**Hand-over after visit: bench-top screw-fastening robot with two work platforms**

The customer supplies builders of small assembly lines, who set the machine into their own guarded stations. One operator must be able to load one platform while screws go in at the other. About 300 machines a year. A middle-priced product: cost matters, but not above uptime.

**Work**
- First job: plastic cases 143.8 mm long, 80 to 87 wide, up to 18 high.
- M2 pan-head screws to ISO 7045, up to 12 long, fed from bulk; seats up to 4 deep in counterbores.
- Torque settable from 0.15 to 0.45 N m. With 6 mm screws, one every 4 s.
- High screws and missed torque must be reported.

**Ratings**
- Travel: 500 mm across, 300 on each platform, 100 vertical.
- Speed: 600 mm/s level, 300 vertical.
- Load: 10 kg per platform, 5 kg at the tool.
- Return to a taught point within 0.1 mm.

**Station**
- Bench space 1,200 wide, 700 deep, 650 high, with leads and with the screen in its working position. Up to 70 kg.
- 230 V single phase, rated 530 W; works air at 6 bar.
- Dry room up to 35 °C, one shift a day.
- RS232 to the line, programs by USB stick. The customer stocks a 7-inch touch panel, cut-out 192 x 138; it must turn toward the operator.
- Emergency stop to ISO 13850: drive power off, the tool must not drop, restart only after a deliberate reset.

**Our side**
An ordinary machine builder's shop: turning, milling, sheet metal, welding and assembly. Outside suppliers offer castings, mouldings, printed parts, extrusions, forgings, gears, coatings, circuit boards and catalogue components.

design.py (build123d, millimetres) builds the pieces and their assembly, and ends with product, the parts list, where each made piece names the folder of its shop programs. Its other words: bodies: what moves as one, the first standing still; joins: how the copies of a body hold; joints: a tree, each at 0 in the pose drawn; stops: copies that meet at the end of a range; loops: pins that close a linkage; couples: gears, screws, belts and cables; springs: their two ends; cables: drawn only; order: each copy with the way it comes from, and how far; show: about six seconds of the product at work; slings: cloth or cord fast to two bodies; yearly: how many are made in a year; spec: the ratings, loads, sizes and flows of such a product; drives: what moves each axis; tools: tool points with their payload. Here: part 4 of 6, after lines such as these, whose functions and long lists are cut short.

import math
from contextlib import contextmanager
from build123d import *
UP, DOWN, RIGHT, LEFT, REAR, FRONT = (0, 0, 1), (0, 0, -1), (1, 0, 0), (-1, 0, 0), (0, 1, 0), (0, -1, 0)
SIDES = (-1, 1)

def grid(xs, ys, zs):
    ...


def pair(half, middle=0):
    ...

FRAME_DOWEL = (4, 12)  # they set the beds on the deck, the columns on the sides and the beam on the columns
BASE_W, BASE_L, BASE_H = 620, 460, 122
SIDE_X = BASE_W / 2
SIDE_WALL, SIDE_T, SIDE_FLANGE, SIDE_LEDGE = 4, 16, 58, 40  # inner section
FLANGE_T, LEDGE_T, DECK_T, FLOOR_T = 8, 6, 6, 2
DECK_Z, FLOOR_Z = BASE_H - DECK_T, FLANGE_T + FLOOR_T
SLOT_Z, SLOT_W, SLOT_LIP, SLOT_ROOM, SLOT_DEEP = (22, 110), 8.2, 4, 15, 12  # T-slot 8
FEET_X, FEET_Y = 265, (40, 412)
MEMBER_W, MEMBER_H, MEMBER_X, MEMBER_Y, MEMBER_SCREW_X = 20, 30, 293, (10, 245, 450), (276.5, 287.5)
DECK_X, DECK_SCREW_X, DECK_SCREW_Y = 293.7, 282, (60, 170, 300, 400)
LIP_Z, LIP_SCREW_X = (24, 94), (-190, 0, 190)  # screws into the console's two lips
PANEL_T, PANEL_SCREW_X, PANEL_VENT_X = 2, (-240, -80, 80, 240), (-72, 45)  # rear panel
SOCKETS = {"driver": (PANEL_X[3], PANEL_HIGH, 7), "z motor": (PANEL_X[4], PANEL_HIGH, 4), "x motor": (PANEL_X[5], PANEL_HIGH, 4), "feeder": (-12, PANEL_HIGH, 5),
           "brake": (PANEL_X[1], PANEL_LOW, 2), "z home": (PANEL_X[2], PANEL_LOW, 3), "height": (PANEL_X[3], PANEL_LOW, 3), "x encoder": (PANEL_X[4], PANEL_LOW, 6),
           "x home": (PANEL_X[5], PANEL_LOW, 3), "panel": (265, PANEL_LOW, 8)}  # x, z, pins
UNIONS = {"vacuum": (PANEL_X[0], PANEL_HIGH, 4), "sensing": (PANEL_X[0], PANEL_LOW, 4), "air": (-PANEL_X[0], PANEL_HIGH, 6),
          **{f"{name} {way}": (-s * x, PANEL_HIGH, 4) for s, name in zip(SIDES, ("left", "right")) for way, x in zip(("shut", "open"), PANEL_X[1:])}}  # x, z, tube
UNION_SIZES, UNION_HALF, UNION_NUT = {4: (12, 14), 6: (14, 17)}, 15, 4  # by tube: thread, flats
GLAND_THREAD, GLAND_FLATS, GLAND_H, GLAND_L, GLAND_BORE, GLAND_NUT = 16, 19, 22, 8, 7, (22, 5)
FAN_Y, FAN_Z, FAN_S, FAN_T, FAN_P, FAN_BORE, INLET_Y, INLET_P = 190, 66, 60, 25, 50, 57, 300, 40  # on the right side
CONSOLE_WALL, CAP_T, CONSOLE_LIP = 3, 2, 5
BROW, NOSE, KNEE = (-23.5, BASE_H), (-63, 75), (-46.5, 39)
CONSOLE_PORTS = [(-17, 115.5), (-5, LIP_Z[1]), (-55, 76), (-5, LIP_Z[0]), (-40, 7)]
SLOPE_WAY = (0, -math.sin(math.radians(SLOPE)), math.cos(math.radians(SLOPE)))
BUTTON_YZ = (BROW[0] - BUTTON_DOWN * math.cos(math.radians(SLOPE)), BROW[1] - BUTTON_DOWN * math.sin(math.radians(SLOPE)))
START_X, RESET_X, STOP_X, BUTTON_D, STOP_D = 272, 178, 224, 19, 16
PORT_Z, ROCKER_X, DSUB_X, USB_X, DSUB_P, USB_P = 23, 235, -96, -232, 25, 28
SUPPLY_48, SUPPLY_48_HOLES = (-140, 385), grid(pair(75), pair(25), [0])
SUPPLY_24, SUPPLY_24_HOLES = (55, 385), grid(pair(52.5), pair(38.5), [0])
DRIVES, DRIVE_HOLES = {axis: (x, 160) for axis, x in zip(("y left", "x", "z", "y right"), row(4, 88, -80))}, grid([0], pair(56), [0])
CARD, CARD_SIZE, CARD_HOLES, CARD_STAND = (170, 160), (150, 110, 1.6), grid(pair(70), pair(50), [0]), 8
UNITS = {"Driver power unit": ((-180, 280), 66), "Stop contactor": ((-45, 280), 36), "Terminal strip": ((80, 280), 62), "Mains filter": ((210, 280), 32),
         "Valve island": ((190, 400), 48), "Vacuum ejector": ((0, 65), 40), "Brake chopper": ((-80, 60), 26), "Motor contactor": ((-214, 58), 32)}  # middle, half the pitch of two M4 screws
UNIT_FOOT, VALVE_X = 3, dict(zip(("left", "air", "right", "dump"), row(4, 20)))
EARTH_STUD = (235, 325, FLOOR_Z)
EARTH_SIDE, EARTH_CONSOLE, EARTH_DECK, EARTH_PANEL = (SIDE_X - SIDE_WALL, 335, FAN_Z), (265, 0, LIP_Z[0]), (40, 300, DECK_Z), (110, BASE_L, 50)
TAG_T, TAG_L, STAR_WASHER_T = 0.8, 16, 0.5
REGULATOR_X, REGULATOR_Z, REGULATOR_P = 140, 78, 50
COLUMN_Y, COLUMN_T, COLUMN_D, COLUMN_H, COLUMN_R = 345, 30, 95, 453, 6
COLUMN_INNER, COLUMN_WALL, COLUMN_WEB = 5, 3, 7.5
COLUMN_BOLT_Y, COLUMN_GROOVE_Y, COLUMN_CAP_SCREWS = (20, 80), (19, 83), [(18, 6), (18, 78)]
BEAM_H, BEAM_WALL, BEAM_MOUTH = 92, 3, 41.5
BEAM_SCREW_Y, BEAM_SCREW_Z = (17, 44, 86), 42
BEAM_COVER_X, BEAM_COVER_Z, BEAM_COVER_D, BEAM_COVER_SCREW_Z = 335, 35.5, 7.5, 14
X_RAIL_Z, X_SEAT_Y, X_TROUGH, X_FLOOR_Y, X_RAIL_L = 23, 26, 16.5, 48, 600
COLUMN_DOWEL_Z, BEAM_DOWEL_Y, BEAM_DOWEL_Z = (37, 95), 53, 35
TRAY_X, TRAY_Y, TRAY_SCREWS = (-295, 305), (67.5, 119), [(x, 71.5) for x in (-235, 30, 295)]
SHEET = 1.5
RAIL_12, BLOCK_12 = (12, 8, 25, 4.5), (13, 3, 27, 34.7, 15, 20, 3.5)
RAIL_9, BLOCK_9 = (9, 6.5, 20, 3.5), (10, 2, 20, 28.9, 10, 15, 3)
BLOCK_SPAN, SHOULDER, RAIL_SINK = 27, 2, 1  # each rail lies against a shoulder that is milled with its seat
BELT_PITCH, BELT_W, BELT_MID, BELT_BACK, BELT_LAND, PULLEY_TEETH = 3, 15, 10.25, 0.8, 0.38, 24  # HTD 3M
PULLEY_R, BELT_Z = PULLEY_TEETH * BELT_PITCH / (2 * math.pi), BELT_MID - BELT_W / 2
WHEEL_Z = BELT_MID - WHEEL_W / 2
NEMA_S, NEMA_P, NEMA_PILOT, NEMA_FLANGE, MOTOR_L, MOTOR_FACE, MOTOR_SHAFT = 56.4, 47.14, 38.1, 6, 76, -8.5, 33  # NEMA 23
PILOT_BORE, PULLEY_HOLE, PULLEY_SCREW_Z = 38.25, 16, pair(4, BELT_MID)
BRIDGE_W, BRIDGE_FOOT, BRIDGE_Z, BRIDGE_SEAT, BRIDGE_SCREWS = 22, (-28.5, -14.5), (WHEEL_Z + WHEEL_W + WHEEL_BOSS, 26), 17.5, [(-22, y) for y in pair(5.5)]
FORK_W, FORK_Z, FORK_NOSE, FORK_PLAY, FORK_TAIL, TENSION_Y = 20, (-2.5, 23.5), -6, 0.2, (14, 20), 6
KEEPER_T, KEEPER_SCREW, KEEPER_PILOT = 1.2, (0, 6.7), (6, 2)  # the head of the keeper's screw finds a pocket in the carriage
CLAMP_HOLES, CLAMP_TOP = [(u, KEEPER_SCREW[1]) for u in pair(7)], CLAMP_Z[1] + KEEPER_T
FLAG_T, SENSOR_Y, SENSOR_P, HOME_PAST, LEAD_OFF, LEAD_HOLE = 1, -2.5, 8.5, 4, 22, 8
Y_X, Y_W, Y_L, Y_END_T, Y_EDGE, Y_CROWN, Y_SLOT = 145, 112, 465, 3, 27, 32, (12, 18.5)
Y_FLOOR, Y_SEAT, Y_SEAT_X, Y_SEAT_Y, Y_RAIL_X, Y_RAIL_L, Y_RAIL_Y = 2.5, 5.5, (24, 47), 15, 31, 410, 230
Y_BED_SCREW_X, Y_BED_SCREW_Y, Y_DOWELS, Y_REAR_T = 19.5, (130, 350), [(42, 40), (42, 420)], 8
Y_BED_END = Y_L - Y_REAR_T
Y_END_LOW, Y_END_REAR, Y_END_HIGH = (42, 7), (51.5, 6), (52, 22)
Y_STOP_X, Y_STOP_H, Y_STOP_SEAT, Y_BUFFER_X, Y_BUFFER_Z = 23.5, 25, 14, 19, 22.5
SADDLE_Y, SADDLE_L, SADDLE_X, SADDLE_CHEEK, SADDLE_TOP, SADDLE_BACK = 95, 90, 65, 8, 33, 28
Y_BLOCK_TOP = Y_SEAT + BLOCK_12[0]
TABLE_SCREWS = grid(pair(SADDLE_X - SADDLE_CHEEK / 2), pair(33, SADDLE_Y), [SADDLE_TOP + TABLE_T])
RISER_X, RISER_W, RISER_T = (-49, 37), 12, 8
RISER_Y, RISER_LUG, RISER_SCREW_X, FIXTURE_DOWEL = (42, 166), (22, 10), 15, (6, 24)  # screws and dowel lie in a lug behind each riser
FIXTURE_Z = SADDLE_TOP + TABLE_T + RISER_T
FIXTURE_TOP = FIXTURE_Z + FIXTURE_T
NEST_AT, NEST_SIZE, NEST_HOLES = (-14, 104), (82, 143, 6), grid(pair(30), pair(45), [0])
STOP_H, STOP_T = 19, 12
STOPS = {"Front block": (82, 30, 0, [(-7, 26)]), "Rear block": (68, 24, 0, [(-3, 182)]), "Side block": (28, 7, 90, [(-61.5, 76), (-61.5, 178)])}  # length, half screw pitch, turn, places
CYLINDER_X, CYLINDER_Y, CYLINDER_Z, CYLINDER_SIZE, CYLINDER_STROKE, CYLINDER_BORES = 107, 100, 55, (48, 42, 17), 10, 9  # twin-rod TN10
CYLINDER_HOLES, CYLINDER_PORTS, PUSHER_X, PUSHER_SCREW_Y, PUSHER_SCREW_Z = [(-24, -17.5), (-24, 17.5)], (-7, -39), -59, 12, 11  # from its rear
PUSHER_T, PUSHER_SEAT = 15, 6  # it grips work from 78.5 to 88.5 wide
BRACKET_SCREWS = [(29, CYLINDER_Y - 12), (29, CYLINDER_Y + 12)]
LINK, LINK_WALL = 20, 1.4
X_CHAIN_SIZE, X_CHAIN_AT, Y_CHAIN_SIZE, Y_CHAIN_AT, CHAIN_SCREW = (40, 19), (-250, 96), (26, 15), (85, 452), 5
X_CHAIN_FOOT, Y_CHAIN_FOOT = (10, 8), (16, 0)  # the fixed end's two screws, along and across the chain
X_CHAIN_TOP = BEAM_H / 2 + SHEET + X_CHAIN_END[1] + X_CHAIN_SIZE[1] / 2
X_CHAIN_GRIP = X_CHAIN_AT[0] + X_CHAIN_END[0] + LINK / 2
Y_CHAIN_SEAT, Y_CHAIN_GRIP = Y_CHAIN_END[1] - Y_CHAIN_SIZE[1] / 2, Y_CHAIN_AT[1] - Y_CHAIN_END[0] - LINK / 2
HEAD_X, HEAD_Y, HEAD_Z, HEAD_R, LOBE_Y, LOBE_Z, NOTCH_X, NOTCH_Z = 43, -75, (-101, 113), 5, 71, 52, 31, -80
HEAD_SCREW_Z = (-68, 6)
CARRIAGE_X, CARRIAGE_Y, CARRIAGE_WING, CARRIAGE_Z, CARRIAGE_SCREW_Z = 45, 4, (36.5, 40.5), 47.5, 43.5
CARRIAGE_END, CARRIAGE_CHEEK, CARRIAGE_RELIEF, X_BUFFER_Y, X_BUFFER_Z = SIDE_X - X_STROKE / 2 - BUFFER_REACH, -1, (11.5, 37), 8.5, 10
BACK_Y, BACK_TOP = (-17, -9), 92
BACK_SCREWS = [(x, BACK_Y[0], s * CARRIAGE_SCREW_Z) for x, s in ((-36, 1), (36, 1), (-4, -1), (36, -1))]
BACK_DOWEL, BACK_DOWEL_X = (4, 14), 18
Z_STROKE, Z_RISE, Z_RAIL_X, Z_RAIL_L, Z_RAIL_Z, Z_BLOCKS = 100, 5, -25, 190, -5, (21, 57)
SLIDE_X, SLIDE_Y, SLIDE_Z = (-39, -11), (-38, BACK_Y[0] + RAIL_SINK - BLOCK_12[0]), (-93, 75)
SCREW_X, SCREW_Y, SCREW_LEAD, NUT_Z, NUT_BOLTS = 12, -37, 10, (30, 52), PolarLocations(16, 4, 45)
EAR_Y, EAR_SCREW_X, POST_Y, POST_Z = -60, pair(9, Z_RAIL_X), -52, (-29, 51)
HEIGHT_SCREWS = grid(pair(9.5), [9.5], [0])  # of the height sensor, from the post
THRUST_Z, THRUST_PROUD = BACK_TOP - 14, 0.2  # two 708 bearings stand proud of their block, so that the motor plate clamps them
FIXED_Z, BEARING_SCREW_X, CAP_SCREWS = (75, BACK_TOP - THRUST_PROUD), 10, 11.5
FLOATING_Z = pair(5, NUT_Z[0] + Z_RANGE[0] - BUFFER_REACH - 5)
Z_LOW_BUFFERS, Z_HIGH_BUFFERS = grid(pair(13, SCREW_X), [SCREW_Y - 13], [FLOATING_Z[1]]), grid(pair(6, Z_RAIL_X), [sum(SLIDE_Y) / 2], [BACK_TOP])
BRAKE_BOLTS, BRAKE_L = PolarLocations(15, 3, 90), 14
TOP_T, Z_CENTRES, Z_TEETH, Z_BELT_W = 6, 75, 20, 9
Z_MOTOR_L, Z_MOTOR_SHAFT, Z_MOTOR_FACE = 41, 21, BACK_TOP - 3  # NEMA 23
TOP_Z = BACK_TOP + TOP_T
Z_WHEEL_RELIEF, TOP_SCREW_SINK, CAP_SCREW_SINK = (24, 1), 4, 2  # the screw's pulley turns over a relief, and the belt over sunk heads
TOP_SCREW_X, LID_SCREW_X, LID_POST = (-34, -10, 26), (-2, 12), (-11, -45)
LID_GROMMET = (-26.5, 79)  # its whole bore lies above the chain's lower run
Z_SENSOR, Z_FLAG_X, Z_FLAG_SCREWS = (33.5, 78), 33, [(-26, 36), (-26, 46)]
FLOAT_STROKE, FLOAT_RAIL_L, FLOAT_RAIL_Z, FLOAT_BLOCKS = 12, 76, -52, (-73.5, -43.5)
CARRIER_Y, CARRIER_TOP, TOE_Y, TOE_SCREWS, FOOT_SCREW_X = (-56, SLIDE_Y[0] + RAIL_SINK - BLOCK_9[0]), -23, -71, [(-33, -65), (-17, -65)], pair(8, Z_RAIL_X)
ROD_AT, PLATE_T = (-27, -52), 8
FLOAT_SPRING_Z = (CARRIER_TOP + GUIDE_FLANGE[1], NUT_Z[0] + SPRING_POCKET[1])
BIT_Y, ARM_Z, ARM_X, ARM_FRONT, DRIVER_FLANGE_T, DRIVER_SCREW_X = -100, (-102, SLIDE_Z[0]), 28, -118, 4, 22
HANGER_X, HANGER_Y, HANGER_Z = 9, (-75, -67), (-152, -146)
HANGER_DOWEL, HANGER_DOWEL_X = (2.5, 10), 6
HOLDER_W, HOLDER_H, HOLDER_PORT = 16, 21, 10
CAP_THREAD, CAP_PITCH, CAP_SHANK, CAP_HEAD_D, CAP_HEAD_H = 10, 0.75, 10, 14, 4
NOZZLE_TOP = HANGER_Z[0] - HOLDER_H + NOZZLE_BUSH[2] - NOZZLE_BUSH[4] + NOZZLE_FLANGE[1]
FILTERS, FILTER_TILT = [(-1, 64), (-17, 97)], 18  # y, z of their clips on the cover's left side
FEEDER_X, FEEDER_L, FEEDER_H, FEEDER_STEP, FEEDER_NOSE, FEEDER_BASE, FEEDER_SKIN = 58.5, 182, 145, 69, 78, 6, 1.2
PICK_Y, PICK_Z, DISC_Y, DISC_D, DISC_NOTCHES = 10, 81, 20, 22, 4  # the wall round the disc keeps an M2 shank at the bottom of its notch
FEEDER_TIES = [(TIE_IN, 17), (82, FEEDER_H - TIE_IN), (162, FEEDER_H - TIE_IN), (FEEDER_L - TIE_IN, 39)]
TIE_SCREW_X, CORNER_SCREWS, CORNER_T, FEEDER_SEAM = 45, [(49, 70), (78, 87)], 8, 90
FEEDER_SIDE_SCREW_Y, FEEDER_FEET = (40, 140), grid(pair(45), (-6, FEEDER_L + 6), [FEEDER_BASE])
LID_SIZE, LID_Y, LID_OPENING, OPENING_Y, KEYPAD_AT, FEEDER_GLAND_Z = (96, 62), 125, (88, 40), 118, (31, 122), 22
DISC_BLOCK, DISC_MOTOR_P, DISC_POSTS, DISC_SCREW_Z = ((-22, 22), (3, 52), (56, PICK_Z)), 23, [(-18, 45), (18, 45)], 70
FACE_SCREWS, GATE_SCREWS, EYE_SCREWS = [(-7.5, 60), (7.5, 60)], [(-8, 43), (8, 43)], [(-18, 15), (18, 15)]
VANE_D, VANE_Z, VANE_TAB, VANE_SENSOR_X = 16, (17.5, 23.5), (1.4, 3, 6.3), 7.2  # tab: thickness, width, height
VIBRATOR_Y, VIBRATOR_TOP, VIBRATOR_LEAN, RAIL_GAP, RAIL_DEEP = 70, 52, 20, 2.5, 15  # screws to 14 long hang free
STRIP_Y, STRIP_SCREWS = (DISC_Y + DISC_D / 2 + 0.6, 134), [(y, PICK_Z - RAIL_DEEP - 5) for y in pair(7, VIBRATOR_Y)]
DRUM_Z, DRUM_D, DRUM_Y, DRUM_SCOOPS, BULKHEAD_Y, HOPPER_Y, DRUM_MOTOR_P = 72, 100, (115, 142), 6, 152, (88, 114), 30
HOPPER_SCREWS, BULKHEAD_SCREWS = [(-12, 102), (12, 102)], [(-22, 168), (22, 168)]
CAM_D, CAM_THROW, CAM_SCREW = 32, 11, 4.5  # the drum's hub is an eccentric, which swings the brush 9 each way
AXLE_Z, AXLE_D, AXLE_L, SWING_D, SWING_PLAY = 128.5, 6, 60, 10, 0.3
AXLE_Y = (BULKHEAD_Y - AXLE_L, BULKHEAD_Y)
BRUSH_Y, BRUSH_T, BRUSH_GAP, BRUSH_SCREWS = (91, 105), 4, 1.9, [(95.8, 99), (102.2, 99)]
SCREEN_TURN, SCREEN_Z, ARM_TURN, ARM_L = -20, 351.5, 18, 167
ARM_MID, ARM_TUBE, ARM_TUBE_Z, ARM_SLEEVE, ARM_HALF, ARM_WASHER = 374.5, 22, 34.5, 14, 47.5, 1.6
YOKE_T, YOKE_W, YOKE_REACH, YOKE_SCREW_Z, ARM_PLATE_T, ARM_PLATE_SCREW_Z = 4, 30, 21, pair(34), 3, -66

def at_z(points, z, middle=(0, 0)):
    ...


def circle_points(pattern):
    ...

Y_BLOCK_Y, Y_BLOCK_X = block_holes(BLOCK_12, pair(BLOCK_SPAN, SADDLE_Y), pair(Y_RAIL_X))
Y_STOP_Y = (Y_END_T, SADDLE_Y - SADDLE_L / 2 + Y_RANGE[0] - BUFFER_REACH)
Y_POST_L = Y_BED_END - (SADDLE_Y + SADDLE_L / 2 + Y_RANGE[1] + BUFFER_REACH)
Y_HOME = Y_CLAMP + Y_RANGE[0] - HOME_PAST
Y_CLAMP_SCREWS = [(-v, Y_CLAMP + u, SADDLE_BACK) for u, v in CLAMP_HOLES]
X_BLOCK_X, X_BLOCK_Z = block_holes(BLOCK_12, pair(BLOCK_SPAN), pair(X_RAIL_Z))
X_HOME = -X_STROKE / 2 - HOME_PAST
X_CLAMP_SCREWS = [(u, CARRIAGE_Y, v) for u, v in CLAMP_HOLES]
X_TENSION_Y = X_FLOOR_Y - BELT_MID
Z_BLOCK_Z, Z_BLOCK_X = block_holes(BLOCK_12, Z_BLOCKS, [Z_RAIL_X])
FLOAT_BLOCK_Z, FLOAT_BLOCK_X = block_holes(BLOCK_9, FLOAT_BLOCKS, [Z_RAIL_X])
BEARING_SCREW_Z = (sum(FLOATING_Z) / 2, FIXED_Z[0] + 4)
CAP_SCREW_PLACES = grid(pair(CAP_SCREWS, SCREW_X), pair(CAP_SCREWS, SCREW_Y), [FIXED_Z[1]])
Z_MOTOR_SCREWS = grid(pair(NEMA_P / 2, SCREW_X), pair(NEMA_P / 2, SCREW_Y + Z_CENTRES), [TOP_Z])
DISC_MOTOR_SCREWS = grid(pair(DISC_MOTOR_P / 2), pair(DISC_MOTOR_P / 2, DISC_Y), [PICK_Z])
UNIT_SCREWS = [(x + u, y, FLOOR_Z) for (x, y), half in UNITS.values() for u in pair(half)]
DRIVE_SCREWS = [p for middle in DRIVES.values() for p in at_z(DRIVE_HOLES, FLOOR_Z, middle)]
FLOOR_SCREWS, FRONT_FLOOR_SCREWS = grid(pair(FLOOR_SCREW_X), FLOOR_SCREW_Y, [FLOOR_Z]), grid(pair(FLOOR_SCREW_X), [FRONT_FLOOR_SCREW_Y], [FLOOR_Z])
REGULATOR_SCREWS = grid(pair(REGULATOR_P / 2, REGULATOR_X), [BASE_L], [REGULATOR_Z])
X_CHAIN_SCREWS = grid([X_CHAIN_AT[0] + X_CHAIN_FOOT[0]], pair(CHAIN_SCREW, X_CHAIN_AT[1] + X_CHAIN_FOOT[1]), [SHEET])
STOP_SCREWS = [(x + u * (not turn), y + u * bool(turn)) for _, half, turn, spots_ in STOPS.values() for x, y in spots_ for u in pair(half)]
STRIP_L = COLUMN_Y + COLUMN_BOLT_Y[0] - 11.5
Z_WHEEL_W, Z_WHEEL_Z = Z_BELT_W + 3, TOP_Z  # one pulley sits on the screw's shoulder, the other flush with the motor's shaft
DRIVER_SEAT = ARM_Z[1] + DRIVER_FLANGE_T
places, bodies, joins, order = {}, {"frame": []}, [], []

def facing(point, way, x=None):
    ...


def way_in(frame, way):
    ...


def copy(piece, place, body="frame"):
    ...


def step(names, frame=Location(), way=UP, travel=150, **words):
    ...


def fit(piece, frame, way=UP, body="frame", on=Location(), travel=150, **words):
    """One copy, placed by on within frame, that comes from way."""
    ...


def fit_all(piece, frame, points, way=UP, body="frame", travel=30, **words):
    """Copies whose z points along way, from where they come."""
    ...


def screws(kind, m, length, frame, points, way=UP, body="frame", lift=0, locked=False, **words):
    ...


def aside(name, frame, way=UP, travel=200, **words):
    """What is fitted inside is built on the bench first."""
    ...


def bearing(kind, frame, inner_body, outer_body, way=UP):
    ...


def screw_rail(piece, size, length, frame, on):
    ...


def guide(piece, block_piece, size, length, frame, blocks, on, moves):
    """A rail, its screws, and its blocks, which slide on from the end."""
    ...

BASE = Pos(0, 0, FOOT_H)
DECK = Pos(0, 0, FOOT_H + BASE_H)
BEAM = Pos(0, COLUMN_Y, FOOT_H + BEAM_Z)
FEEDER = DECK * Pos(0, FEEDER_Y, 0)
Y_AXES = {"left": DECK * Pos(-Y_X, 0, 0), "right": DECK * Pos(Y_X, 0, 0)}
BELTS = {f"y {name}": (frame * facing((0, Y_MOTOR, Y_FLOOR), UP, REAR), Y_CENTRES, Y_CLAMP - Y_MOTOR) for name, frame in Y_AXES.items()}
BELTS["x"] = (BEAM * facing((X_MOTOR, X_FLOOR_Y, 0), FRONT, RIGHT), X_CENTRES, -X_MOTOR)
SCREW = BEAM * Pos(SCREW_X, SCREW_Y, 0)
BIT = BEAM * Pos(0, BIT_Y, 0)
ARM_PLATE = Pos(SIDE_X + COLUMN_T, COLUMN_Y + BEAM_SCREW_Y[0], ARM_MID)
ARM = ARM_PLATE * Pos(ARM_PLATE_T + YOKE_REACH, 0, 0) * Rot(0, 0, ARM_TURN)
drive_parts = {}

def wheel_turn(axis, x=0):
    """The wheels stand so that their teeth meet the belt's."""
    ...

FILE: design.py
def hang_motor(axis):
    frame = BELTS[axis][0]
    face = frame * Pos(0, 0, MOTOR_FACE)
    motor, shaft = step([copy("Axis motor", face), copy("Axis motor shaft", face * wheel_turn(axis), f"{axis} motor")], frame, DOWN, 130)
    screws("Cap", 4, 10, frame, grid(pair(NEMA_P / 2), pair(NEMA_P / 2), [MOTOR_FACE - NEMA_FLANGE]), DOWN, locked=True)
    drive_parts[axis] = {"motor": motor, "shaft": shaft}


def lay_belt(axis, piece):
    """The endless belt goes into the fork with the idler, and its other end is looped round the motor's pulley."""
    motor, centres, _ = BELTS[axis]
    frame = motor * Pos(centres, 0, 0)
    wheel = frame * Pos(0, 0, WHEEL_Z)
    with aside(f"{axis} idler fork", frame, UP, 80):
        drive_parts[axis]["idler"] = step([copy("Idler pulley", wheel * wheel_turn(axis, centres), f"{axis} idler"), copy("Idler sleeve", wheel)], frame)[0]
        drive_parts[axis]["belt"] = fit(piece, motor, on=Pos(0, 0, BELT_Z), in_place="wound")  # 150 N in each run, the drive's peak force
        fork = fit("Idler fork", frame, RIGHT, travel=40)
        joins.append([fit("Idler pin", frame, on=Pos(0, 0, FORK_Z[0]), travel=30), fork, "press"])


def set_pulley(axis):
    """Its set screws lie in the open, so that it comes off with the motor in place."""
    frame, rotor = BELTS[axis][0], f"{axis} motor"
    drive_parts[axis]["pulley"] = fit("Motor pulley", frame, UP, rotor, Pos(0, 0, WHEEL_Z) * wheel_turn(axis), 40)
    with aside(f"{axis} pulley bridge", frame, travel=60):
        bridge = fit("Pulley bridge", frame)
        joins.append([bearing("Pulley bearing", frame * Pos(0, 0, BRIDGE_Z[0]), rotor, "frame", DOWN)[1], bridge, "press"])
    screws("Cap", 4, 25, frame, at_z(BRIDGE_SCREWS, BRIDGE_SEAT))
    wheel = frame * wheel_turn(axis)
    screws("Set", 4, 5, wheel, grid([8.5], [0], PULLEY_SCREW_Z), RIGHT, rotor, locked=True, path=[way_in(wheel, (12, 0, 0)), way_in(wheel, (0, 0, 60))])


def clamp_belt(axis, carriage):
    """The belt runs through unbroken, so the clamp's teeth carry the drive's force and none of the tension."""
    frame, _, clamp = BELTS[axis]
    grip = frame * Pos(clamp, 0, 0)
    with aside(f"{axis} belt clamp", frame, path=[way_in(frame, (100, 0, 0)), way_in(frame, (0, 0, 80))]):
        drive_parts[axis]["clamp"] = fit("Belt clamp", grip, UP, carriage)
        fit("Belt keeper", grip, UP, carriage, travel=30)
        screws("Button", 3, 6, grip, at_z([KEEPER_SCREW], CLAMP_TOP), UP, carriage)


def pressed(piece, host, frame, points, way=UP, body="frame", travel=30):
    joins.extend([name, host, "press"] for name in fit_all(piece, frame, points, way, body, travel))


def home_sensor(frame, body="frame", length=6, way=UP):
    fit("Home sensor", frame, way, body, travel=80)
    screws("Button", 3, length, frame, grid(pair(SENSOR_P), [0], [3]), UP, body)


def elbow(frame, body):
    joins.append([*step([copy("Air elbow collar", frame, body), copy("Air elbow", frame, body)], frame, UP, 20), "press"])


def clinch(sheet, m, frame, points, way, body="frame"):
    pressed(f"Clinch nut M{m}", sheet, frame, points, way, body, 12)


def gland(frame, point, wall, body="frame"):
    place = frame * facing(point, REAR, RIGHT)
    fit("Cable gland M16", place, UP, body, travel=20)
    fit("Gland nut M16", place, DOWN, body, Pos(0, 0, -wall - GLAND_NUT[1]), 20)


def port(name):
    """Its z points out of the rear panel, from the panel's back."""
    x, z, _ = {**SOCKETS, **UNIONS}[name]
    return BASE * facing((x, BASE_L, z), REAR, LEFT)


def earth(point, way, length, *tails):
    """An earth screw of its own, on a toothed washer that cuts through the coat. Returns the end of each tag, and its way."""
    fit_all("Toothed washer", BASE, [point], way, travel=10)
    seats = [Vector(point) + Vector(way) * (STAR_WASHER_T + k * TAG_T) for k in range(len(tails) + 1)]
    for seat, tail in zip(seats, tails):
        step([copy("Earth tag", BASE * facing(seat, way, tail))], BASE, way, 10)
    screws("Cap", 4, length, BASE, seats[-1:], way)
    return [(seat + Vector(tail).normalized() * TAG_L, Vector(tail).normalized()) for seat, tail in zip(seats, tails)]


# ---- 1 Base frame
fit("Left side", BASE, on=Pos(-SIDE_X, 0, 0))
fit("Front floor", BASE, FRONT)
fit("Right side", BASE, RIGHT, on=Pos(SIDE_X, 0, 0))
screws("Cap", 4, 8, BASE, FRONT_FLOOR_SCREWS)
for y in (MEMBER_Y[1], MEMBER_Y[0], MEMBER_Y[2]):
    fit("Cross member", BASE, REAR if y > MEMBER_Y[0] else FRONT, on=Pos(0, y, 0), travel=300)
screws("Countersunk", 4, 12, BASE, grid([s * x for s in SIDES for x in MEMBER_SCREW_X], MEMBER_Y, [DECK_Z]))
step([copy("Foot", Pos(p)) for p in grid(pair(FEET_X), FEET_Y, [0])], way=DOWN, travel=30)

# ---- 2 Fan and mains inlet
FAN = BASE * facing((SIDE_X, FAN_Y, FAN_Z), RIGHT, REAR)
fit("Fan", FAN, DOWN, on=Pos(0, 0, -SIDE_WALL), travel=60)
fit("Fan guard", FAN, travel=20)
screws("Button", 4, 35, FAN, grid(pair(FAN_P / 2), pair(FAN_P / 2), [1.6]), locked=True)
fit_all("Nut M4", FAN, grid(pair(FAN_P / 2), pair(FAN_P / 2), [-SIDE_WALL - FAN_T]), DOWN)
INLET = BASE * facing((SIDE_X, INLET_Y, FAN_Z), RIGHT, REAR)
fit("Mains inlet", INLET, travel=40)
screws("Countersunk", 3, 8, INLET, grid(pair(INLET_P / 2), [0], [3]))
side_tags = earth(EARTH_SIDE, LEFT, 6, UP, DOWN)

# ---- 3 Slots and console
for s in SIDES:
    step([copy("Slot nut", BASE * facing((s * (SIDE_X - SLOT_LIP), COLUMN_Y + y, z), (s, 0, 0), REAR)) for y in COLUMN_BOLT_Y for z in SLOT_Z], way=REAR, travel=130)
    step([copy("Slot strip", BASE * Pos(s * SIDE_X, 0, z) * Rot(0, 180 * (s > 0), 0)) for z in SLOT_Z], way=FRONT, travel=STRIP_L + 10)
KEYS = {name: BASE * facing((x, *BUTTON_YZ), SLOPE_WAY, RIGHT) for name, x in (("start left", -START_X), ("start right", START_X), ("reset", RESET_X), ("stop", STOP_X))}
with aside("console", BASE, FRONT):
    fit("Console", BASE)
    for name, frame in KEYS.items():
        kind = {"stop": "Stop button", "reset": "Reset button"}.get(name, "Start button")
        lamp = [] if name == "stop" else [copy(f"{kind} ring", frame)]
        button = step([copy(kind, frame), copy(f"{kind} cap", frame, name), *lamp], frame, UP, 45)[0]
        joins += [[part, button, "press"] for part in lamp]  # the ring comes fixed in its button
        inward = Vector(way_in(frame, DOWN)) * (30 if name == "stop" else 19)
        fit(f"{kind} nut", frame, on=Pos(0, 0, -CONSOLE_WALL - 3), path=[list(inward), [0, 0, -12], [0, 60, 0]])
    ROCKER = BASE * facing((ROCKER_X, KNEE[0], PORT_Z), FRONT, RIGHT)
    joins.append([step([copy("Mains switch", ROCKER), copy("Mains switch rocker", ROCKER)], ROCKER, UP, 40)[0], "Console-1", "snap"])
    for piece, x in (("Serial socket", DSUB_X), ("USB socket", USB_X)):
        fit(piece, BASE * facing((x, KNEE[0], PORT_Z), FRONT, RIGHT), path=[[0, 12, 0], [0, 0, 25], [0, 70, 0]])
    fit_all("Jack post", BASE, grid(pair(DSUB_P / 2, DSUB_X), [KNEE[0]], [PORT_Z]), FRONT)
    screws("Button", 3, 8, BASE, grid(pair(USB_P / 2, USB_X), [KNEE[0]], [PORT_Z]), FRONT)
    for s in SIDES:
        fit("Console cap", BASE, (s, 0, 0), on=Pos(s * (SIDE_X - CAP_T / 2), 0, 0), travel=20)
        screws("Button", 3, 8, BASE, [(s * SIDE_X, y, z) for y, z in CONSOLE_PORTS], (s, 0, 0))
screws("Cap", 4, 10, BASE, grid(LIP_SCREW_X, [FLOOR_T], [LIP_Z[0]]), REAR)
screws("Cap", 4, 30, BASE, grid(LIP_SCREW_X, [MEMBER_W], [LIP_Z[1]]), REAR)
frame_tags = earth(EARTH_CONSOLE, REAR, 8, UP)

# ---- 4 Deck with the Y motors; then the floor with the electrics and valves slides in from the rear
with aside("deck", DECK):
    deck = fit("Deck", DECK)
    for name, frame in Y_AXES.items():
        pressed("Frame dowel", deck, frame, at_z(Y_DOWELS, -DECK_T))
        hang_motor(f"y {name}")
        pressed("Lead bush", deck, frame, [(-SENSOR_Y, Y_HOME + LEAD_OFF, -DECK_T)], DOWN)
    frame_tags += earth(EARTH_DECK, DOWN, 6, RIGHT)
screws("Countersunk", 4, 12, DECK, grid(pair(DECK_SCREW_X), DECK_SCREW_Y, [0]))
with aside("electrics", BASE, REAR, BASE_L):
    floor = fit("Floor", BASE)
    clinch(floor, 4, BASE, at_z([*UNIT_SCREWS, *DRIVE_SCREWS, EARTH_STUD], FLANGE_T), DOWN)
    clinch(floor, 3, BASE, at_z(CARD_HOLES, FLANGE_T, CARD), DOWN)
    clinch(floor, 4, BASE, FLOOR_SCREWS, UP)
    clinch(floor, 4, BASE, grid(PANEL_SCREW_X, [BASE_L - FLOOR_T], [LIP_Z[0]]), FRONT)
    for piece, middle, holes, m in (("Motor supply", SUPPLY_48, SUPPLY_48_HOLES, 4), ("Logic supply", SUPPLY_24, SUPPLY_24_HOLES, 3)):
        fit(piece, BASE, on=Pos(*middle, FLOOR_Z))
        screws("Button", m, 5, BASE, at_z(holes, FLANGE_T, middle), DOWN, locked=True)  # the supplies allow 3 of screw
    step([copy("Z drive" if axis == "z" else "Stepper drive", BASE * Pos(*middle, FLOOR_Z)) for axis, middle in DRIVES.items()])
    step([copy(name, BASE * Pos(*middle, FLOOR_Z)) for name, (middle, _) in UNITS.items()])
    screws("Cap", 4, 8, BASE, DRIVE_SCREWS + UNIT_SCREWS, lift=UNIT_FOOT)
    floor_tags = earth(EARTH_STUD, UP, 8, RIGHT, (1, -1, 0), LEFT, REAR)
    fit_all("Card standoff", BASE, at_z(CARD_HOLES, FLOOR_Z, CARD))
    fit("Motion card", BASE, on=Pos(*CARD, FLOOR_Z + CARD_STAND))
    screws("Button", 3, 6, BASE, at_z(CARD_HOLES, FLOOR_Z + CARD_STAND + CARD_SIZE[2], CARD))
screws("Button", 4, 12, BASE, at_z(FLOOR_SCREWS, 0), DOWN)
with aside("rear panel", BASE, REAR):
    panel = fit("Rear panel", BASE, on=Pos(0, BASE_L, 0))
    clinch(panel, 4, BASE, REGULATOR_SCREWS, FRONT)
    clinch(panel, 4, BASE * Pos(0, PANEL_T, 0), [EARTH_PANEL], REAR)
    frame_tags += earth(EARTH_PANEL, FRONT, 6, RIGHT)
    for name, (_, _, pins) in SOCKETS.items():
        fit(f"Panel socket {pins}", port(name), DOWN, travel=30)
        fit("Socket nut", port(name), on=Pos(0, 0, PANEL_T), travel=20)
    for name, (_, _, tube) in UNIONS.items():
        fit(f"Bulkhead union {tube}", port(name), on=Pos(0, 0, PANEL_T), travel=30)
        fit(f"Union nut {tube}", port(name), DOWN, on=Pos(0, 0, -UNION_NUT), travel=20)
    fit("Filter regulator", BASE, REAR, on=Pos(REGULATOR_X, BASE_L + PANEL_T, REGULATOR_Z))
    screws("Cap", 4, 8, BASE, REGULATOR_SCREWS, REAR, lift=PANEL_T + UNIT_FOOT, travel=80)
screws("Button", 4, 8, BASE, grid(PANEL_SCREW_X, [BASE_L + PANEL_T], LIP_Z), REAR)

# ---- 5 Y axes, tables and fixtures
cylinders, clamp_elbows = {}, {}
for s, (name, frame) in zip(SIDES, Y_AXES.items()):
    axis, table, hand = f"y {name}", f"{name} table", name.capitalize()
    handed = lambda points, z: [(s * p[0], p[1], z) for p in points]
    fit("Y bed", frame)
    with aside(f"{name} front stop", frame, travel=60):
        fit("Y stop", frame)
        fit_all("Buffer", frame, grid(pair(Y_BUFFER_X), Y_STOP_Y[1:], [Y_BUFFER_Z]), REAR)
    screws("Cap", 4, 30, frame, grid(pair(Y_BED_SCREW_X), MEMBER_Y[:1], [Y_FLOOR + Y_STOP_SEAT]), travel=45)
    screws("Cap", 4, 16, frame, grid(pair(Y_BED_SCREW_X), MEMBER_Y[1:], [Y_FLOOR]))
    screws("Cap", 4, 8, frame, grid(pair(Y_BED_SCREW_X), Y_BED_SCREW_Y, [Y_FLOOR]))
    lay_belt(axis, "Y belt")
    set_pulley(axis)
    for x in pair(Y_RAIL_X):
        guide("Y rail", "Y rail block", RAIL_12, Y_RAIL_L, frame * facing((x, Y_RAIL_Y, Y_SEAT), UP, REAR), pair(BLOCK_SPAN, SADDLE_Y - Y_RAIL_Y), "frame", table)
    home_sensor(frame * facing((-SENSOR_Y, Y_HOME, Y_FLOOR), UP, REAR), length=10)
    with aside(f"{name} rear plate", frame, travel=50):
        fit("Y rear plate", frame, on=Pos(0, Y_BED_END, 0))
        for piece, y in (("Buffer post", Y_BED_END), ("Buffer", Y_BED_END - Y_POST_L)):
            fit_all(piece, frame, grid(pair(Y_BUFFER_X), [y], [Y_BUFFER_Z]), FRONT)
    screws("Button", 3, 14, frame, grid(pair(Y_END_REAR[0]), [Y_L], [Y_END_REAR[1]]), REAR)
    screws("Cap", 4, 20, frame, grid(pair(TENSION_Y), [Y_L], [Y_FLOOR + BELT_MID]), REAR, locked=True)
    clamp_belt(axis, table)
    fit("Saddle", frame, UP, table)
    screws("Cap", 3, 6, frame, grid(Y_BLOCK_X, Y_BLOCK_Y, [Y_BLOCK_TOP + 3]), UP, table)
    screws("Countersunk", 3, 10, frame, Y_CLAMP_SCREWS, UP, table)
    fit("Y cover", frame)
    fit("Y front plate", frame, FRONT, travel=30)
    screws("Button", 3, 8, frame, [(k * x, 0, z) for k in SIDES for x, z in (Y_END_LOW, Y_END_HIGH)], FRONT)
    screws("Button", 3, 14, frame, grid(pair(Y_END_HIGH[0]), [Y_L], [Y_END_HIGH[1]]), REAR)
    with aside(f"{name} table plate", frame):
        pressed("Fixture dowel", fit("Table", frame, UP, table), frame, grid([0], RISER_Y, [SADDLE_TOP]), UP, table)
    screws("Cap", 4, 10, frame, TABLE_SCREWS, UP, table, -4.4)
    step([copy("Riser", frame * Pos(0, y, FIXTURE_Z - RISER_T / 2) * Rot(180 * k, 180 * (s < 0), 0), table) for k, y in enumerate(RISER_Y)])
    CYLINDER = frame * Pos(s * CYLINDER_X, CYLINDER_Y, CYLINDER_Z) * Rot(0, 0, 180 * (s < 0))
    with aside(f"{name} fixture", frame):
        fit(f"{hand} fixture plate", frame, UP, table)
        fit(f"{hand} cylinder bracket", frame, DOWN, table, travel=30)
        screws("Cap", 4, 12, frame, handed(BRACKET_SCREWS, FIXTURE_TOP - 4.4), UP, table)
        with aside(f"{name} clamp", frame, travel=40):
            cylinders[name] = step([copy("Clamp cylinder", CYLINDER, table), copy("Clamp cylinder rods", CYLINDER, f"{name} clamp")])
            fit("Pusher", CYLINDER, LEFT, f"{name} clamp", travel=20)
            screws("Cap", 3, 12, CYLINDER, grid([PUSHER_X - PUSHER_SEAT], pair(PUSHER_SCREW_Y), [PUSHER_SCREW_Z]), LEFT, f"{name} clamp", travel=25)
            clamp_elbows[name] = [frame * facing((s * (CYLINDER_X + x), CYLINDER_Y + CYLINDER_SIZE[1] / 2, CYLINDER_Z + CYLINDER_SIZE[2] / 2), REAR, (s * math.cos(a), 0, math.sin(a)))
                                  for x, a in zip(CYLINDER_PORTS, map(math.radians, (-15, 25)))]
            for place in clamp_elbows[name]:
                elbow(place, table)
            fit_all("Port plug", frame, [(s * (CYLINDER_X + x), CYLINDER_Y - CYLINDER_SIZE[1] / 2, CYLINDER_Z + CYLINDER_SIZE[2] / 2) for x in CYLINDER_PORTS], FRONT, table)
        screws("Cap", 3, 22, CYLINDER, at_z(CYLINDER_HOLES, CYLINDER_SIZE[2]), UP, table)
        fit("Nest", frame, UP, table, Pos(s * NEST_AT[0], NEST_AT[1], FIXTURE_TOP) * Rot(0, 0, 180 * (s < 0)))
        screws("Countersunk", 4, 12, frame, handed(at_z(NEST_HOLES, 0, NEST_AT), FIXTURE_TOP + NEST_SIZE[2]), UP, table, locked=True)
        step([copy(piece, frame * Pos(s * x, y, FIXTURE_TOP) * Rot(0, 0, turn), table) for piece, (_, _, turn, middles) in STOPS.items() for x, y in middles])
        screws("Cap", 4, 20, frame, handed(STOP_SCREWS, FIXTURE_TOP + STOP_H - 7), UP, table)
    screws("Cap", 5, 20, frame, grid(pair(RISER_SCREW_X), RISER_Y, [FIXTURE_TOP - 5.5]), UP, table, travel=45)
    fit("Y chain", frame, on=Pos(s * Y_CHAIN_AT[0], Y_CHAIN_AT[1], 0) * Rot(0, 0, -90), in_place="wound")
    screws("Button", 3, 6, frame, grid(pair(CHAIN_SCREW, s * Y_CHAIN_AT[0]), [Y_CHAIN_AT[1] - Y_CHAIN_FOOT[0]], [LINK_WALL]))
    screws("Button", 3, 6, frame, grid(pair(CHAIN_SCREW, s * Y_CHAIN_AT[0]), [Y_CHAIN_GRIP], [Y_CHAIN_SEAT + LINK_WALL]), UP, table)


# ---- 6 Columns and beam
def stand_column(s, piece):
    frame, out = BASE * Pos(s * SIDE_X, COLUMN_Y, 0), (s, 0, 0)
    with aside(piece.lower(), frame, out):
        column = fit(piece, frame)
        pressed("Frame dowel", column, frame, grid([s * (FRAME_DOWEL[1] - SIDE_WALL)], [BEAM_SCREW_Y[1]], COLUMN_DOWEL_Z), (-s, 0, 0))
    screws("Cap", 8, 16, frame, grid([s * COLUMN_INNER], COLUMN_BOLT_Y, SLOT_Z), out)
    pressed("Hole plug", column, frame, grid([s * COLUMN_T], COLUMN_BOLT_Y, SLOT_Z), out)
    fit("Column cap", frame, on=Pos(0, 0, COLUMN_H + CAP_T / 2) * Rot(0, 180 * (s < 0), 0))
    screws("Button", 3, 8, frame, [(s * t, y, COLUMN_H + CAP_T) for t, y in COLUMN_CAP_SCREWS])


def screw_beam(s):
    screws("Button", 4, 40, BEAM, grid([s * (SIDE_X + COLUMN_T)], BEAM_SCREW_Y, pair(BEAM_SCREW_Z)), (s, 0, 0))


stand_column(-1, "Left column")
with aside("beam", BEAM, RIGHT):
    beam = fit("Beam", BEAM)
    for s in SIDES:
        pressed("Frame dowel", beam, BEAM, grid([s * (SIDE_X + COLUMN_INNER - FRAME_DOWEL[1])], [BEAM_DOWEL_Y], pair(BEAM_DOWEL_Z)), (s, 0, 0))
    pressed("Lead bush", beam, BEAM, [(X_HOME + LEAD_OFF, X_FLOOR_Y - MOTOR_FACE, SENSOR_Y)], REAR)
    hang_motor("x")
    for z in pair(X_RAIL_Z):
        guide("X rail", "X rail block", RAIL_12, X_RAIL_L, BEAM * facing((0, X_SEAT_Y, z), FRONT, RIGHT), pair(BLOCK_SPAN), "frame", "head")
screw_beam(-1)
stand_column(1, "Right column")
screw_beam(1)
lay_belt("x", "X belt")
set_pulley("x")
home_sensor(BEAM * facing((X_HOME, X_FLOOR_Y, SENSOR_Y), FRONT, RIGHT))
screws("Cap", 4, 14, BEAM, grid([SIDE_X + COLUMN_INNER], [X_TENSION_Y], pair(TENSION_Y)), RIGHT, locked=True, travel=45)
clamp_belt("x", "head")
with aside("x carriage", BEAM, FRONT):
    pressed("Carriage dowel", fit("X carriage", BEAM, FRONT, "head"), BEAM, grid([BACK_DOWEL_X], [CARRIAGE_CHEEK], pair(CARRIAGE_SCREW_Z)), FRONT, "head")
    for s in SIDES:
        fit_all("Buffer", BEAM, grid([s * CARRIAGE_END], [X_BUFFER_Y], pair(X_BUFFER_Z)), (s, 0, 0), "head")
screws("Cap", 3, 8, BEAM, grid(X_BLOCK_X, [CARRIAGE_Y + 4], X_BLOCK_Z), FRONT, "head")
screws("Cap", 3, 25, BEAM, X_CLAMP_SCREWS, FRONT, "head", -4)
fit("Beam cover", BEAM, FRONT)
screws("Button", 3, 12, BEAM, grid(pair(SIDE_X + COLUMN_CAP_SCREWS[0][0]), [1.3 - BEAM_COVER_D], pair(BEAM_COVER_SCREW_Z)), FRONT)
with aside("chain tray", BEAM):
    clinch(fit("Chain tray", BEAM, on=Pos(0, 0, BEAM_H / 2)), 3, BEAM, at_z(X_CHAIN_SCREWS, BEAM_H / 2), DOWN)
screws("Button", 3, 6, BEAM, at_z(TRAY_SCREWS, BEAM_H / 2 + SHEET))

# ---- 7 Z axis
fit("Z back plate", BEAM, FRONT, "head")
screws("Cap", 4, 10, BEAM, BACK_SCREWS, FRONT, "head", -4.4)
guide("Z rail", "Z rail block", RAIL_12, Z_RAIL_L, BEAM * facing((Z_RAIL_X, BACK_Y[0] + RAIL_SINK, Z_RAIL_Z), FRONT, UP), [z - Z_RAIL_Z for z in Z_BLOCKS], "head", "slide")
home_sensor(BEAM * facing((Z_SENSOR[0], BACK_Y[0], Z_SENSOR[1]), FRONT, UP), "head", 8)
fit("Z slide", BEAM, FRONT, "slide")
screws("Cap", 3, 8, BEAM, grid(Z_BLOCK_X, [SLIDE_Y[0] + 4], Z_BLOCK_Z), FRONT, "slide")
with aside("ball screw", BEAM, FRONT):
    step([copy("Ball screw", SCREW, "z screw"), copy("Ball nut", SCREW * Pos(0, 0, NUT_Z[1]), "slide")])
    fit("Nut bracket", BEAM, DOWN, "slide", travel=170)
    screws("Cap", 4, 16, SCREW, at_z(circle_points(NUT_BOLTS), NUT_Z[1] + 8), UP, "slide")
    HEIGHT = BEAM * Pos(Z_RAIL_X, POST_Y, NUT_Z[1])  # it switches at 4.5 of float: a screw that stands high
    fit("Height sensor", HEIGHT, UP, "slide", travel=20)
    screws("Button", 3, 6, HEIGHT, HEIGHT_SCREWS, UP, "slide", 3)
    fit("Z flag", BEAM, RIGHT, "slide", travel=20)
    screws("Button", 3, 4, BEAM, [(Z_FLAG_X + FLAG_T, y, z) for y, z in Z_FLAG_SCREWS], RIGHT, "slide")
    fit("Fixed bearing block", BEAM, UP, "head", travel=60)
    for z in (THRUST_Z, THRUST_Z + 7):
        bearing("Thrust bearing", SCREW * Pos(0, 0, z), "z screw", "head")
    fit("Lock nut", SCREW, UP, "z screw", Pos(0, 0, BACK_TOP), 30)
    inner, _ = bearing("Floating bearing", SCREW * Pos(0, 0, FLOATING_Z[1] - 6), "z screw", "head", DOWN)
    clip = fit("Circlip", SCREW, DOWN, "z screw", Pos(0, 0, FLOATING_Z[1] - 6), 30)
    joins += [[inner, "Ball screw-1", "press"], [clip, "Ball screw-1", "snap"]]
    fit("Floating bearing block", BEAM, DOWN, "head", travel=40)
    fit_all("Buffer", BEAM, Z_LOW_BUFFERS, UP, "head")
    step([copy("Brake", SCREW * Pos(0, 0, FLOATING_Z[0]), "head"), copy("Brake disc", SCREW * Pos(0, 0, FLOATING_Z[0]), "z screw")], way=DOWN, travel=30)
    screws("Countersunk", 3, 20, SCREW, at_z(circle_points(BRAKE_BOLTS), FLOATING_Z[0] - BRAKE_L), DOWN, "head")
screws("Cap", 4, 14, BEAM, grid(pair(BEARING_SCREW_X, SCREW_X), [BACK_Y[1]], BEARING_SCREW_Z), REAR, "head")
screws("Cap", 4, 25, BEAM, grid(EAR_SCREW_X, [EAR_Y + 4.4], [sum(NUT_Z) / 2]), FRONT, "slide")
Z_MOTOR = SCREW * Pos(0, Z_CENTRES, 0)
with aside("z motor", BEAM, travel=80):
    fit("Z motor plate", BEAM, UP, "head")
    fit_all("Buffer", BEAM, Z_HIGH_BUFFERS, DOWN, "head")
    step([copy("Z motor", Z_MOTOR * Pos(0, 0, Z_MOTOR_FACE), "head"), copy("Z motor shaft", Z_MOTOR * Pos(0, 0, Z_MOTOR_FACE), "z motor")], way=DOWN, travel=40)
    screws("Cap", 4, 20, BEAM, Z_MOTOR_SCREWS, UP, "head", locked=True)
    fit_all("Square nut M4", BEAM, at_z(Z_MOTOR_SCREWS, Z_MOTOR_FACE - NEMA_FLANGE), DOWN, "head", Z_MOTOR_L)  # the motor's corners keep them from turning
screws("Cap", 4, 8, BEAM, grid(TOP_SCREW_X, [sum(BACK_Y) / 2], [TOP_Z - TOP_SCREW_SINK]), UP, "head", locked=True)
screws("Button", 3, 10, BEAM, at_z(CAP_SCREW_PLACES, TOP_Z - CAP_SCREW_SINK), UP, "head")
for frame, body in ((SCREW, "z screw"), (Z_MOTOR, "z motor")):
    fit("Z pulley", frame, UP, body, Pos(0, 0, Z_WHEEL_Z), 30)
    screws("Set", 3, 4, frame, [(6.675, 0, Z_WHEEL_Z + Z_WHEEL_W / 2)], RIGHT, body, locked=True)
fit("Z belt", SCREW, body="head", on=Pos(0, 0, Z_WHEEL_Z + 1.5) * Rot(0, 0, 90), in_place="wound")

# ---- 8 Float, driver and nozzle
FLOAT = BEAM * facing((Z_RAIL_X, SLIDE_Y[0] + RAIL_SINK, FLOAT_RAIL_Z), FRONT, UP)
screw_rail("Float rail", RAIL_9, FLOAT_RAIL_L, FLOAT, "slide")

with aside("float carrier", BEAM, DOWN, 170):  # its blocks slide on at the rail's lower end
    fit("Float carrier", BEAM, UP, "float")
    step([copy("Float rail block", FLOAT * Pos(z - FLOAT_RAIL_Z, 0, 0), "float") for z in FLOAT_BLOCKS], BEAM, REAR, 20)
    screws("Cap", 3, 8, BEAM, grid(FLOAT_BLOCK_X, [CARRIER_Y[0] + 3.5], FLOAT_BLOCK_Z), FRONT, "float")
    fit("Spring post, thread lock", BEAM, UP, "float", Pos(Z_RAIL_X, POST_Y, POST_Z[1]), 20)
    fit("Spring guide", BEAM, UP, "float", Pos(Z_RAIL_X, POST_Y, CARRIER_TOP), 80)
    fit("Float spring", BEAM, UP, "float", Pos(Z_RAIL_X, POST_Y, FLOAT_SPRING_Z[0]), 80)
fit("Slide foot", BEAM, DOWN, "slide", travel=30)
screws("Cap", 4, 10, BEAM, grid(FOOT_SCREW_X, [sum(SLIDE_Y) / 2], [SLIDE_Z[0] - PLATE_T + 4.4]), DOWN, "slide", travel=40)
fit("Stop rod, thread lock", BEAM, DOWN, "float", facing((*ROD_AT, SLIDE_Z[0] + 7 - 35), DOWN), 40)
stop_nuts = [fit("Nut M4", BEAM, DOWN, "float", Pos(*ROD_AT, SLIDE_Z[0] - PLATE_T - FLOAT_STROKE - 3.2 * k), 20) for k in (1, 2)]
fit("Driver arm", BEAM, FRONT, "float")
screws("Cap", 4, 12, BEAM, at_z(TOE_SCREWS, ARM_Z[0] + 4.4), DOWN, "float", travel=40)
fit("Driver flange", BEAM, UP, "float")
screws("Cap", 4, 12, BIT, grid(pair(DRIVER_SCREW_X), [0], [DRIVER_SEAT]), UP, "float")
DRIVER = BIT * Pos(0, 0, DRIVER_SEAT)
step([copy(piece, DRIVER, "float") for piece in ("Driver", "Driver switch", "Driver plug")] + [copy(piece, DRIVER, "spindle") for piece in ("Driver spindle", "Bit")])
fit("Driver collar", BIT, DOWN, "float", Pos(0, 0, ARM_Z[0]), 95)
HOLDER = BIT * Pos(0, 0, HANGER_Z[0])
NOZZLE_ELBOWS = [HOLDER * facing((s * HOLDER_W / 2, 0, -HOLDER_PORT), (s, 0, 0), (0, -math.cos(a), math.sin(a))) for s, a in zip(SIDES, map(math.radians, (15, 50)))]
with aside("nozzle", BEAM, DOWN, 90):
    pressed("Nozzle bush", fit("Nozzle holder", HOLDER, UP, "float"), HOLDER, [(0, 0, -HOLDER_H)], DOWN, "float")
    fit("Nozzle", BIT, UP, "nozzle", Pos(0, 0, NOZZLE_TOP), 50)
    fit("Nozzle spring", BIT, UP, "float", Pos(0, 0, NOZZLE_TOP), 30)
    for place in NOZZLE_ELBOWS:
        elbow(place, "float")
    with aside("nozzle bracket", BEAM, travel=30):
        pressed("Bracket dowel", fit("Nozzle bracket", BEAM, UP, "float"), BEAM, grid(pair(HANGER_DOWEL_X), [sum(HANGER_Y) / 2], [ARM_Z[0] - 6]), UP, "float")
    with aside("holder cap", BIT, travel=30):
        pressed("Bit bush", fit("Holder cap", BIT, UP, "float", Pos(0, 0, HANGER_Z[1])), BIT, [(0, 0, HANGER_Z[1] + CAP_HEAD_H)], UP, "float")
screws("Cap", 3, 12, BEAM, [(0, sum(HANGER_Y) / 2, ARM_Z[1] - 3.4)], UP, "float")

# ---- 9 Head cover and X chain
tilt = math.radians(FILTER_TILT)
FILTER_PLACES = [BEAM * facing((-HEAD_X, y, z), LEFT, (0, s * math.cos(tilt), s * math.sin(tilt))) for (y, z), s in zip(FILTERS, SIDES)]
with aside("head cover", BEAM, travel=230):
    clinch(fit("Head cover", BEAM, UP, "head"), 3, BEAM, [(SHEET - HEAD_X, y, z) for y, z in FILTERS], RIGHT, "head")
    for place in FILTER_PLACES:
        fit("Vacuum filter", place, UP, "head", travel=20)
        screws("Button", 3, 5, place, [(0, 0, 2)], UP, "head")
for s in SIDES:
    screws("Button", 3, 6, BEAM, grid([s * HEAD_X], [sum(BACK_Y) / 2], HEAD_SCREW_Z), (s, 0, 0), "head")
fit("Lid spacer", BEAM, UP, "head", Pos(*LID_POST, TOP_Z), 30)
fit("Head lid", BEAM, UP, "head", travel=80)
screws("Button", 3, 20, BEAM, [(*LID_POST, HEAD_Z[1])], UP, "head")
fit_all("Head grommet", BEAM, [(LID_GROMMET[0], LOBE_Y, LID_GROMMET[1])], REAR, "head")
fit("Chain bracket", BEAM, REAR, "head")
screws("Button", 3, 8, BEAM, grid(LID_SCREW_X, [LOBE_Y + SHEET], [BACK_TOP + TOP_T / 2]), REAR, "head")
CHAIN = BEAM * Pos(*X_CHAIN_AT, BEAM_H / 2 + SHEET)
fit("X chain", CHAIN, in_place="wound")
screws("Button", 3, 5, BEAM, X_CHAIN_SCREWS, lift=BEAM_H / 2 + LINK_WALL)
screws("Button", 3, 6, BEAM, grid([X_CHAIN_GRIP], pair(CHAIN_SCREW, X_CHAIN_AT[1]), [X_CHAIN_TOP + SHEET]), UP, "head")
fit_all("Nut M3", BEAM, grid([X_CHAIN_GRIP], pair(CHAIN_SCREW, X_CHAIN_AT[1]), [X_CHAIN_TOP - LINK_WALL]), DOWN, "head", path=[[0, 0, -5], [-60, 0, 0]])
FERRITE = BEAM * facing((-37, BIT_Y - 5, 90), (4, 0, 3), (-3, -10, 4))
fit("Ferrite", FERRITE, body="float", in_place="threaded")  # it comes moulded on the driver's cable
# each tie: its body and its place; what it binds runs along its z
TIES = {"nozzle": ("float", BEAM * facing((-12, -168, 1), (2, 1, -2), (1, 0, 1))), "column": ("frame", facing((-316, 456, 486), (5, 0, 2), FRONT)),
        "rise": ("frame", facing((-341, 466, 434), UP, (1, -1, 0))), "head": ("head", BEAM * facing((-56, 82, 127), (-2, -2, -1), (-1, -1, 4))),
        **{name: (f"{name} table", frame * facing((s * 92, 52, 42), (s, 5, -1), (5 * s, -1, 0))) for s, (name, frame) in zip(SIDES, Y_AXES.items())}}
for name, (body, place) in TIES.items():
    fit("Bundle tie" if name == "head" else "Tube tie", place, body=body, in_place="tied")

# ---- 10 Screw presenter
DISC = FEEDER * Pos(0, DISC_Y, 0)
DRUM = FEEDER * facing((0, BULKHEAD_Y, DRUM_Z), FRONT, RIGHT)
HUB = DRUM * Pos(0, 0, 2)
with aside("presenter", FEEDER, REAR, 280):
    fit("Feeder base", FEEDER)
    with aside("scoop drum", FEEDER):
        fit("Bulkhead", FEEDER)
        step([copy("Drum motor", DRUM * Pos(0, 0, -CAP_T)), copy("Drum motor shaft", DRUM * Pos(0, 0, -CAP_T), "drum")], DRUM, DOWN, 30)
        screws("Button", 3, 6, FEEDER, grid(pair(DRUM_MOTOR_P / 2), [BULKHEAD_Y], [DRUM_Z]), FRONT, locked=True)
        with aside("drum", DRUM, UP, 40):
            pressed("Insert M3", fit("Scoop drum", HUB, UP, "drum"), HUB, [(8.7, 0, CAM_SCREW)], RIGHT, "drum")  # melted in
        screws("Set", 3, 6, HUB, [(8.5, 0, CAM_SCREW)], RIGHT, "drum", locked=True, travel=15)
    screws("Cap", 4, 6, FEEDER, at_z(BULKHEAD_SCREWS, FEEDER_BASE + CAP_T))
    with aside("brush", FEEDER, travel=90):
        fit("Brush rocker", FEEDER, UP, "brush")
        fit("Brush", FEEDER, LEFT, "brush", travel=20)
        screws("Button", 3, 6, FEEDER, [(SWING_D / 2 - 0.2, y, z) for y, z in BRUSH_SCREWS], RIGHT, "brush", locked=True)
        fit_all("Brush axle", FEEDER, [(0, AXLE_Y[1], AXLE_Z)], FRONT, travel=70)
    screws("Button", 3, 8, FEEDER, [(0, BULKHEAD_Y + CAP_T, AXLE_Z)], REAR)
    with aside("hopper", FEEDER, FRONT):
        pressed("Insert M4", fit("Hopper", FEEDER), FEEDER, at_z(HOPPER_SCREWS, FEEDER_BASE), DOWN)  # melted in
    screws("Button", 3, 10, FEEDER, [(0, HOPPER_Y[0], AXLE_Z)], FRONT, locked=True)
    screws("Countersunk", 4, 16, FEEDER, at_z(HOPPER_SCREWS, 0), DOWN)
    with aside("feed rail", FEEDER, FRONT):
        fit("Vibrator", FEEDER, on=Pos(0, VIBRATOR_Y, 0))
        fit("Rail core", FEEDER)
        screws("Cap", 3, 10, FEEDER, grid(pair(8), [VIBRATOR_Y], [VIBRATOR_TOP + 4]), locked=True)
        for s in SIDES:
            fit("Rail strip", FEEDER, on=Pos(s * (RAIL_GAP + SHEET) / 2, 0, 0), travel=40)
        screws("Button", 3, 10, FEEDER, [(RAIL_GAP / 2 + SHEET, y, z) for y, z in STRIP_SCREWS], RIGHT, locked=True)
        fit_all("Nut M3", FEEDER, [(-RAIL_GAP / 2 - SHEET, y, z) for y, z in STRIP_SCREWS], LEFT)
    screws("Countersunk", 4, 12, FEEDER, grid([0], pair(10, VIBRATOR_Y), [0]), DOWN, locked=True)
    home_sensor(FEEDER * facing((VANE_SENSOR_X, DISC_Y, FEEDER_BASE), UP, REAR), length=8, way=LEFT)
    with aside("index disc", FEEDER, FRONT):
        fit("Disc block", FEEDER)
        step([copy("Disc post", FEEDER * facing((x, y, DISC_BLOCK[2][0]), DOWN)) for x, y in DISC_POSTS], way=DOWN, travel=20)
        step([copy("Disc motor", DISC * Pos(0, 0, DISC_BLOCK[2][0])), copy("Disc motor shaft", DISC * Pos(0, 0, DISC_BLOCK[2][0]), "disc")], way=DOWN, travel=40)
        screws("Cap", 2.5, 20, FEEDER, DISC_MOTOR_SCREWS, lift=-8)
        fit("Index disc", DISC, UP, "disc", Pos(0, 0, PICK_Z), 30)
        screws("Set", 3, 4, DISC, [(6, 0, DISC_SCREW_Z)], RIGHT, "disc", locked=True)
        fit("Disc vane", DISC, DOWN, "disc", travel=20)
        screws("Set", 3, 6, DISC, [(VANE_D / 2, 0, sum(VANE_Z) / 2)], RIGHT, "disc", locked=True)
        fit("Face plate", FEEDER, FRONT, travel=20)
        screws("Button", 3, 5, FEEDER, [(u, DISC_BLOCK[1][0] - SHEET, v) for u, v in FACE_SCREWS], FRONT)
    screws("Countersunk", 4, 12, FEEDER, at_z(DISC_POSTS, 0), DOWN)
    for s in SIDES:
        with aside(f"presenter side {s}", FEEDER, (s, 0, 0)):
            fit("Feeder side", FEEDER, on=Pos(s * (FEEDER_X + SHEET / 2), 0, 0))
            fit("Feeder corner", FEEDER, (-s, 0, 0), on=Pos(s * (FEEDER_X - CORNER_T / 2), 0, 0), travel=20)
            screws("Button", 3, 8, FEEDER, [(s * (FEEDER_X + SHEET), y, z) for y, z in CORNER_SCREWS], (s, 0, 0))
        screws("Button", 3, 6, FEEDER, grid([s * (FEEDER_X + SHEET)], FEEDER_SIDE_SCREW_Y, [FEEDER_BASE / 2]), (s, 0, 0))
    for (y, z), way in zip(FEEDER_TIES, (FRONT, UP, UP, REAR)):
        fit("Feeder tie", FEEDER, way, on=Pos(0, y, z) * Rot(90 * (way != UP), 0, 0), travel=40)
    for s in SIDES:
        screws("Button", 3, 6, FEEDER, [(s * (FEEDER_X + SHEET), y, z) for y, z in FEEDER_TIES], (s, 0, 0))
    front = fit("Feeder front", FEEDER, travel=80)
    fit("Feeder nose", FEEDER, FRONT, travel=110)
    screws("Button", 3, 6, FEEDER, grid(pair(TIE_SCREW_X), [0], [FEEDER_TIES[0][1]]), FRONT)
    with aside("presenter back", FEEDER, REAR, 110):
        fit("Feeder back", FEEDER)
        gland(FEEDER, (0, FEEDER_L, FEEDER_GLAND_Z), FEEDER_SKIN)
    screws("Button", 3, 6, FEEDER, grid(pair(TIE_SCREW_X), [FEEDER_TIES[1][0], FEEDER_TIES[2][0]], [FEEDER_H]))
    screws("Button", 3, 6, FEEDER, grid(pair(TIE_SCREW_X), [FEEDER_L], [FEEDER_TIES[3][1]]), REAR)
    joins.append([fit("Feeder keypad", FEEDER * facing((KEYPAD_AT[0], FEEDER_STEP, KEYPAD_AT[1]), FRONT, RIGHT), travel=30), front, "glue"])
    fit("Rail gate", FEEDER)
    screws("Cap", 3, 20, FEEDER, at_z(GATE_SCREWS, PICK_Z + 14))
    step([copy("Ready sensor", FEEDER * Pos(x, y, PICK_Z)) for x, y in EYE_SCREWS])
    screws("Button", 3, 10, FEEDER, at_z(EYE_SCREWS, PICK_Z + 4))
    with aside("presenter lid", FEEDER, travel=30):
        joins.append([fit("Feeder lid", FEEDER, on=Pos(0, LID_Y, FEEDER_H)), "Feeder back-1", "rests"])
        fit("Lid knob", FEEDER, on=Pos(0, LID_Y, FEEDER_H + 2))
        fit_all("Nut M4", FEEDER, [(0, LID_Y, FEEDER_H - 4)], DOWN)
screws("Cap", 4, 10, FEEDER, FEEDER_FEET, travel=160)

# ---- 11 Screen and arm
fit("Arm plate", ARM_PLATE, RIGHT)
screws("Button", 5, 12, ARM_PLATE, [(ARM_PLATE_T, 0, ARM_PLATE_SCREW_Z)], RIGHT)
fit("Column yoke", ARM_PLATE, RIGHT, on=Pos(ARM_PLATE_T, 0, 0))
screws("Countersunk", 5, 16, ARM_PLATE, grid([ARM_PLATE_T + YOKE_T], [0], YOKE_SCREW_Z), RIGHT)
with aside("arm", ARM, RIGHT):
    tubes = step([copy("Arm tube", ARM * Pos(0, 0, z), "arm") for z in pair(ARM_TUBE_Z)], ARM)
    joins += [[sleeve, tube, "weld"] for sleeve in step([copy("Arm sleeve", ARM * Pos(x, 0, 0), "arm") for x in (0, ARM_L)], ARM) for tube in tubes]
    joins.append([fit("Arm stop", ARM, FRONT, "arm", Pos(0, 0, -ARM_TUBE_Z), 30), tubes[0], "weld"])
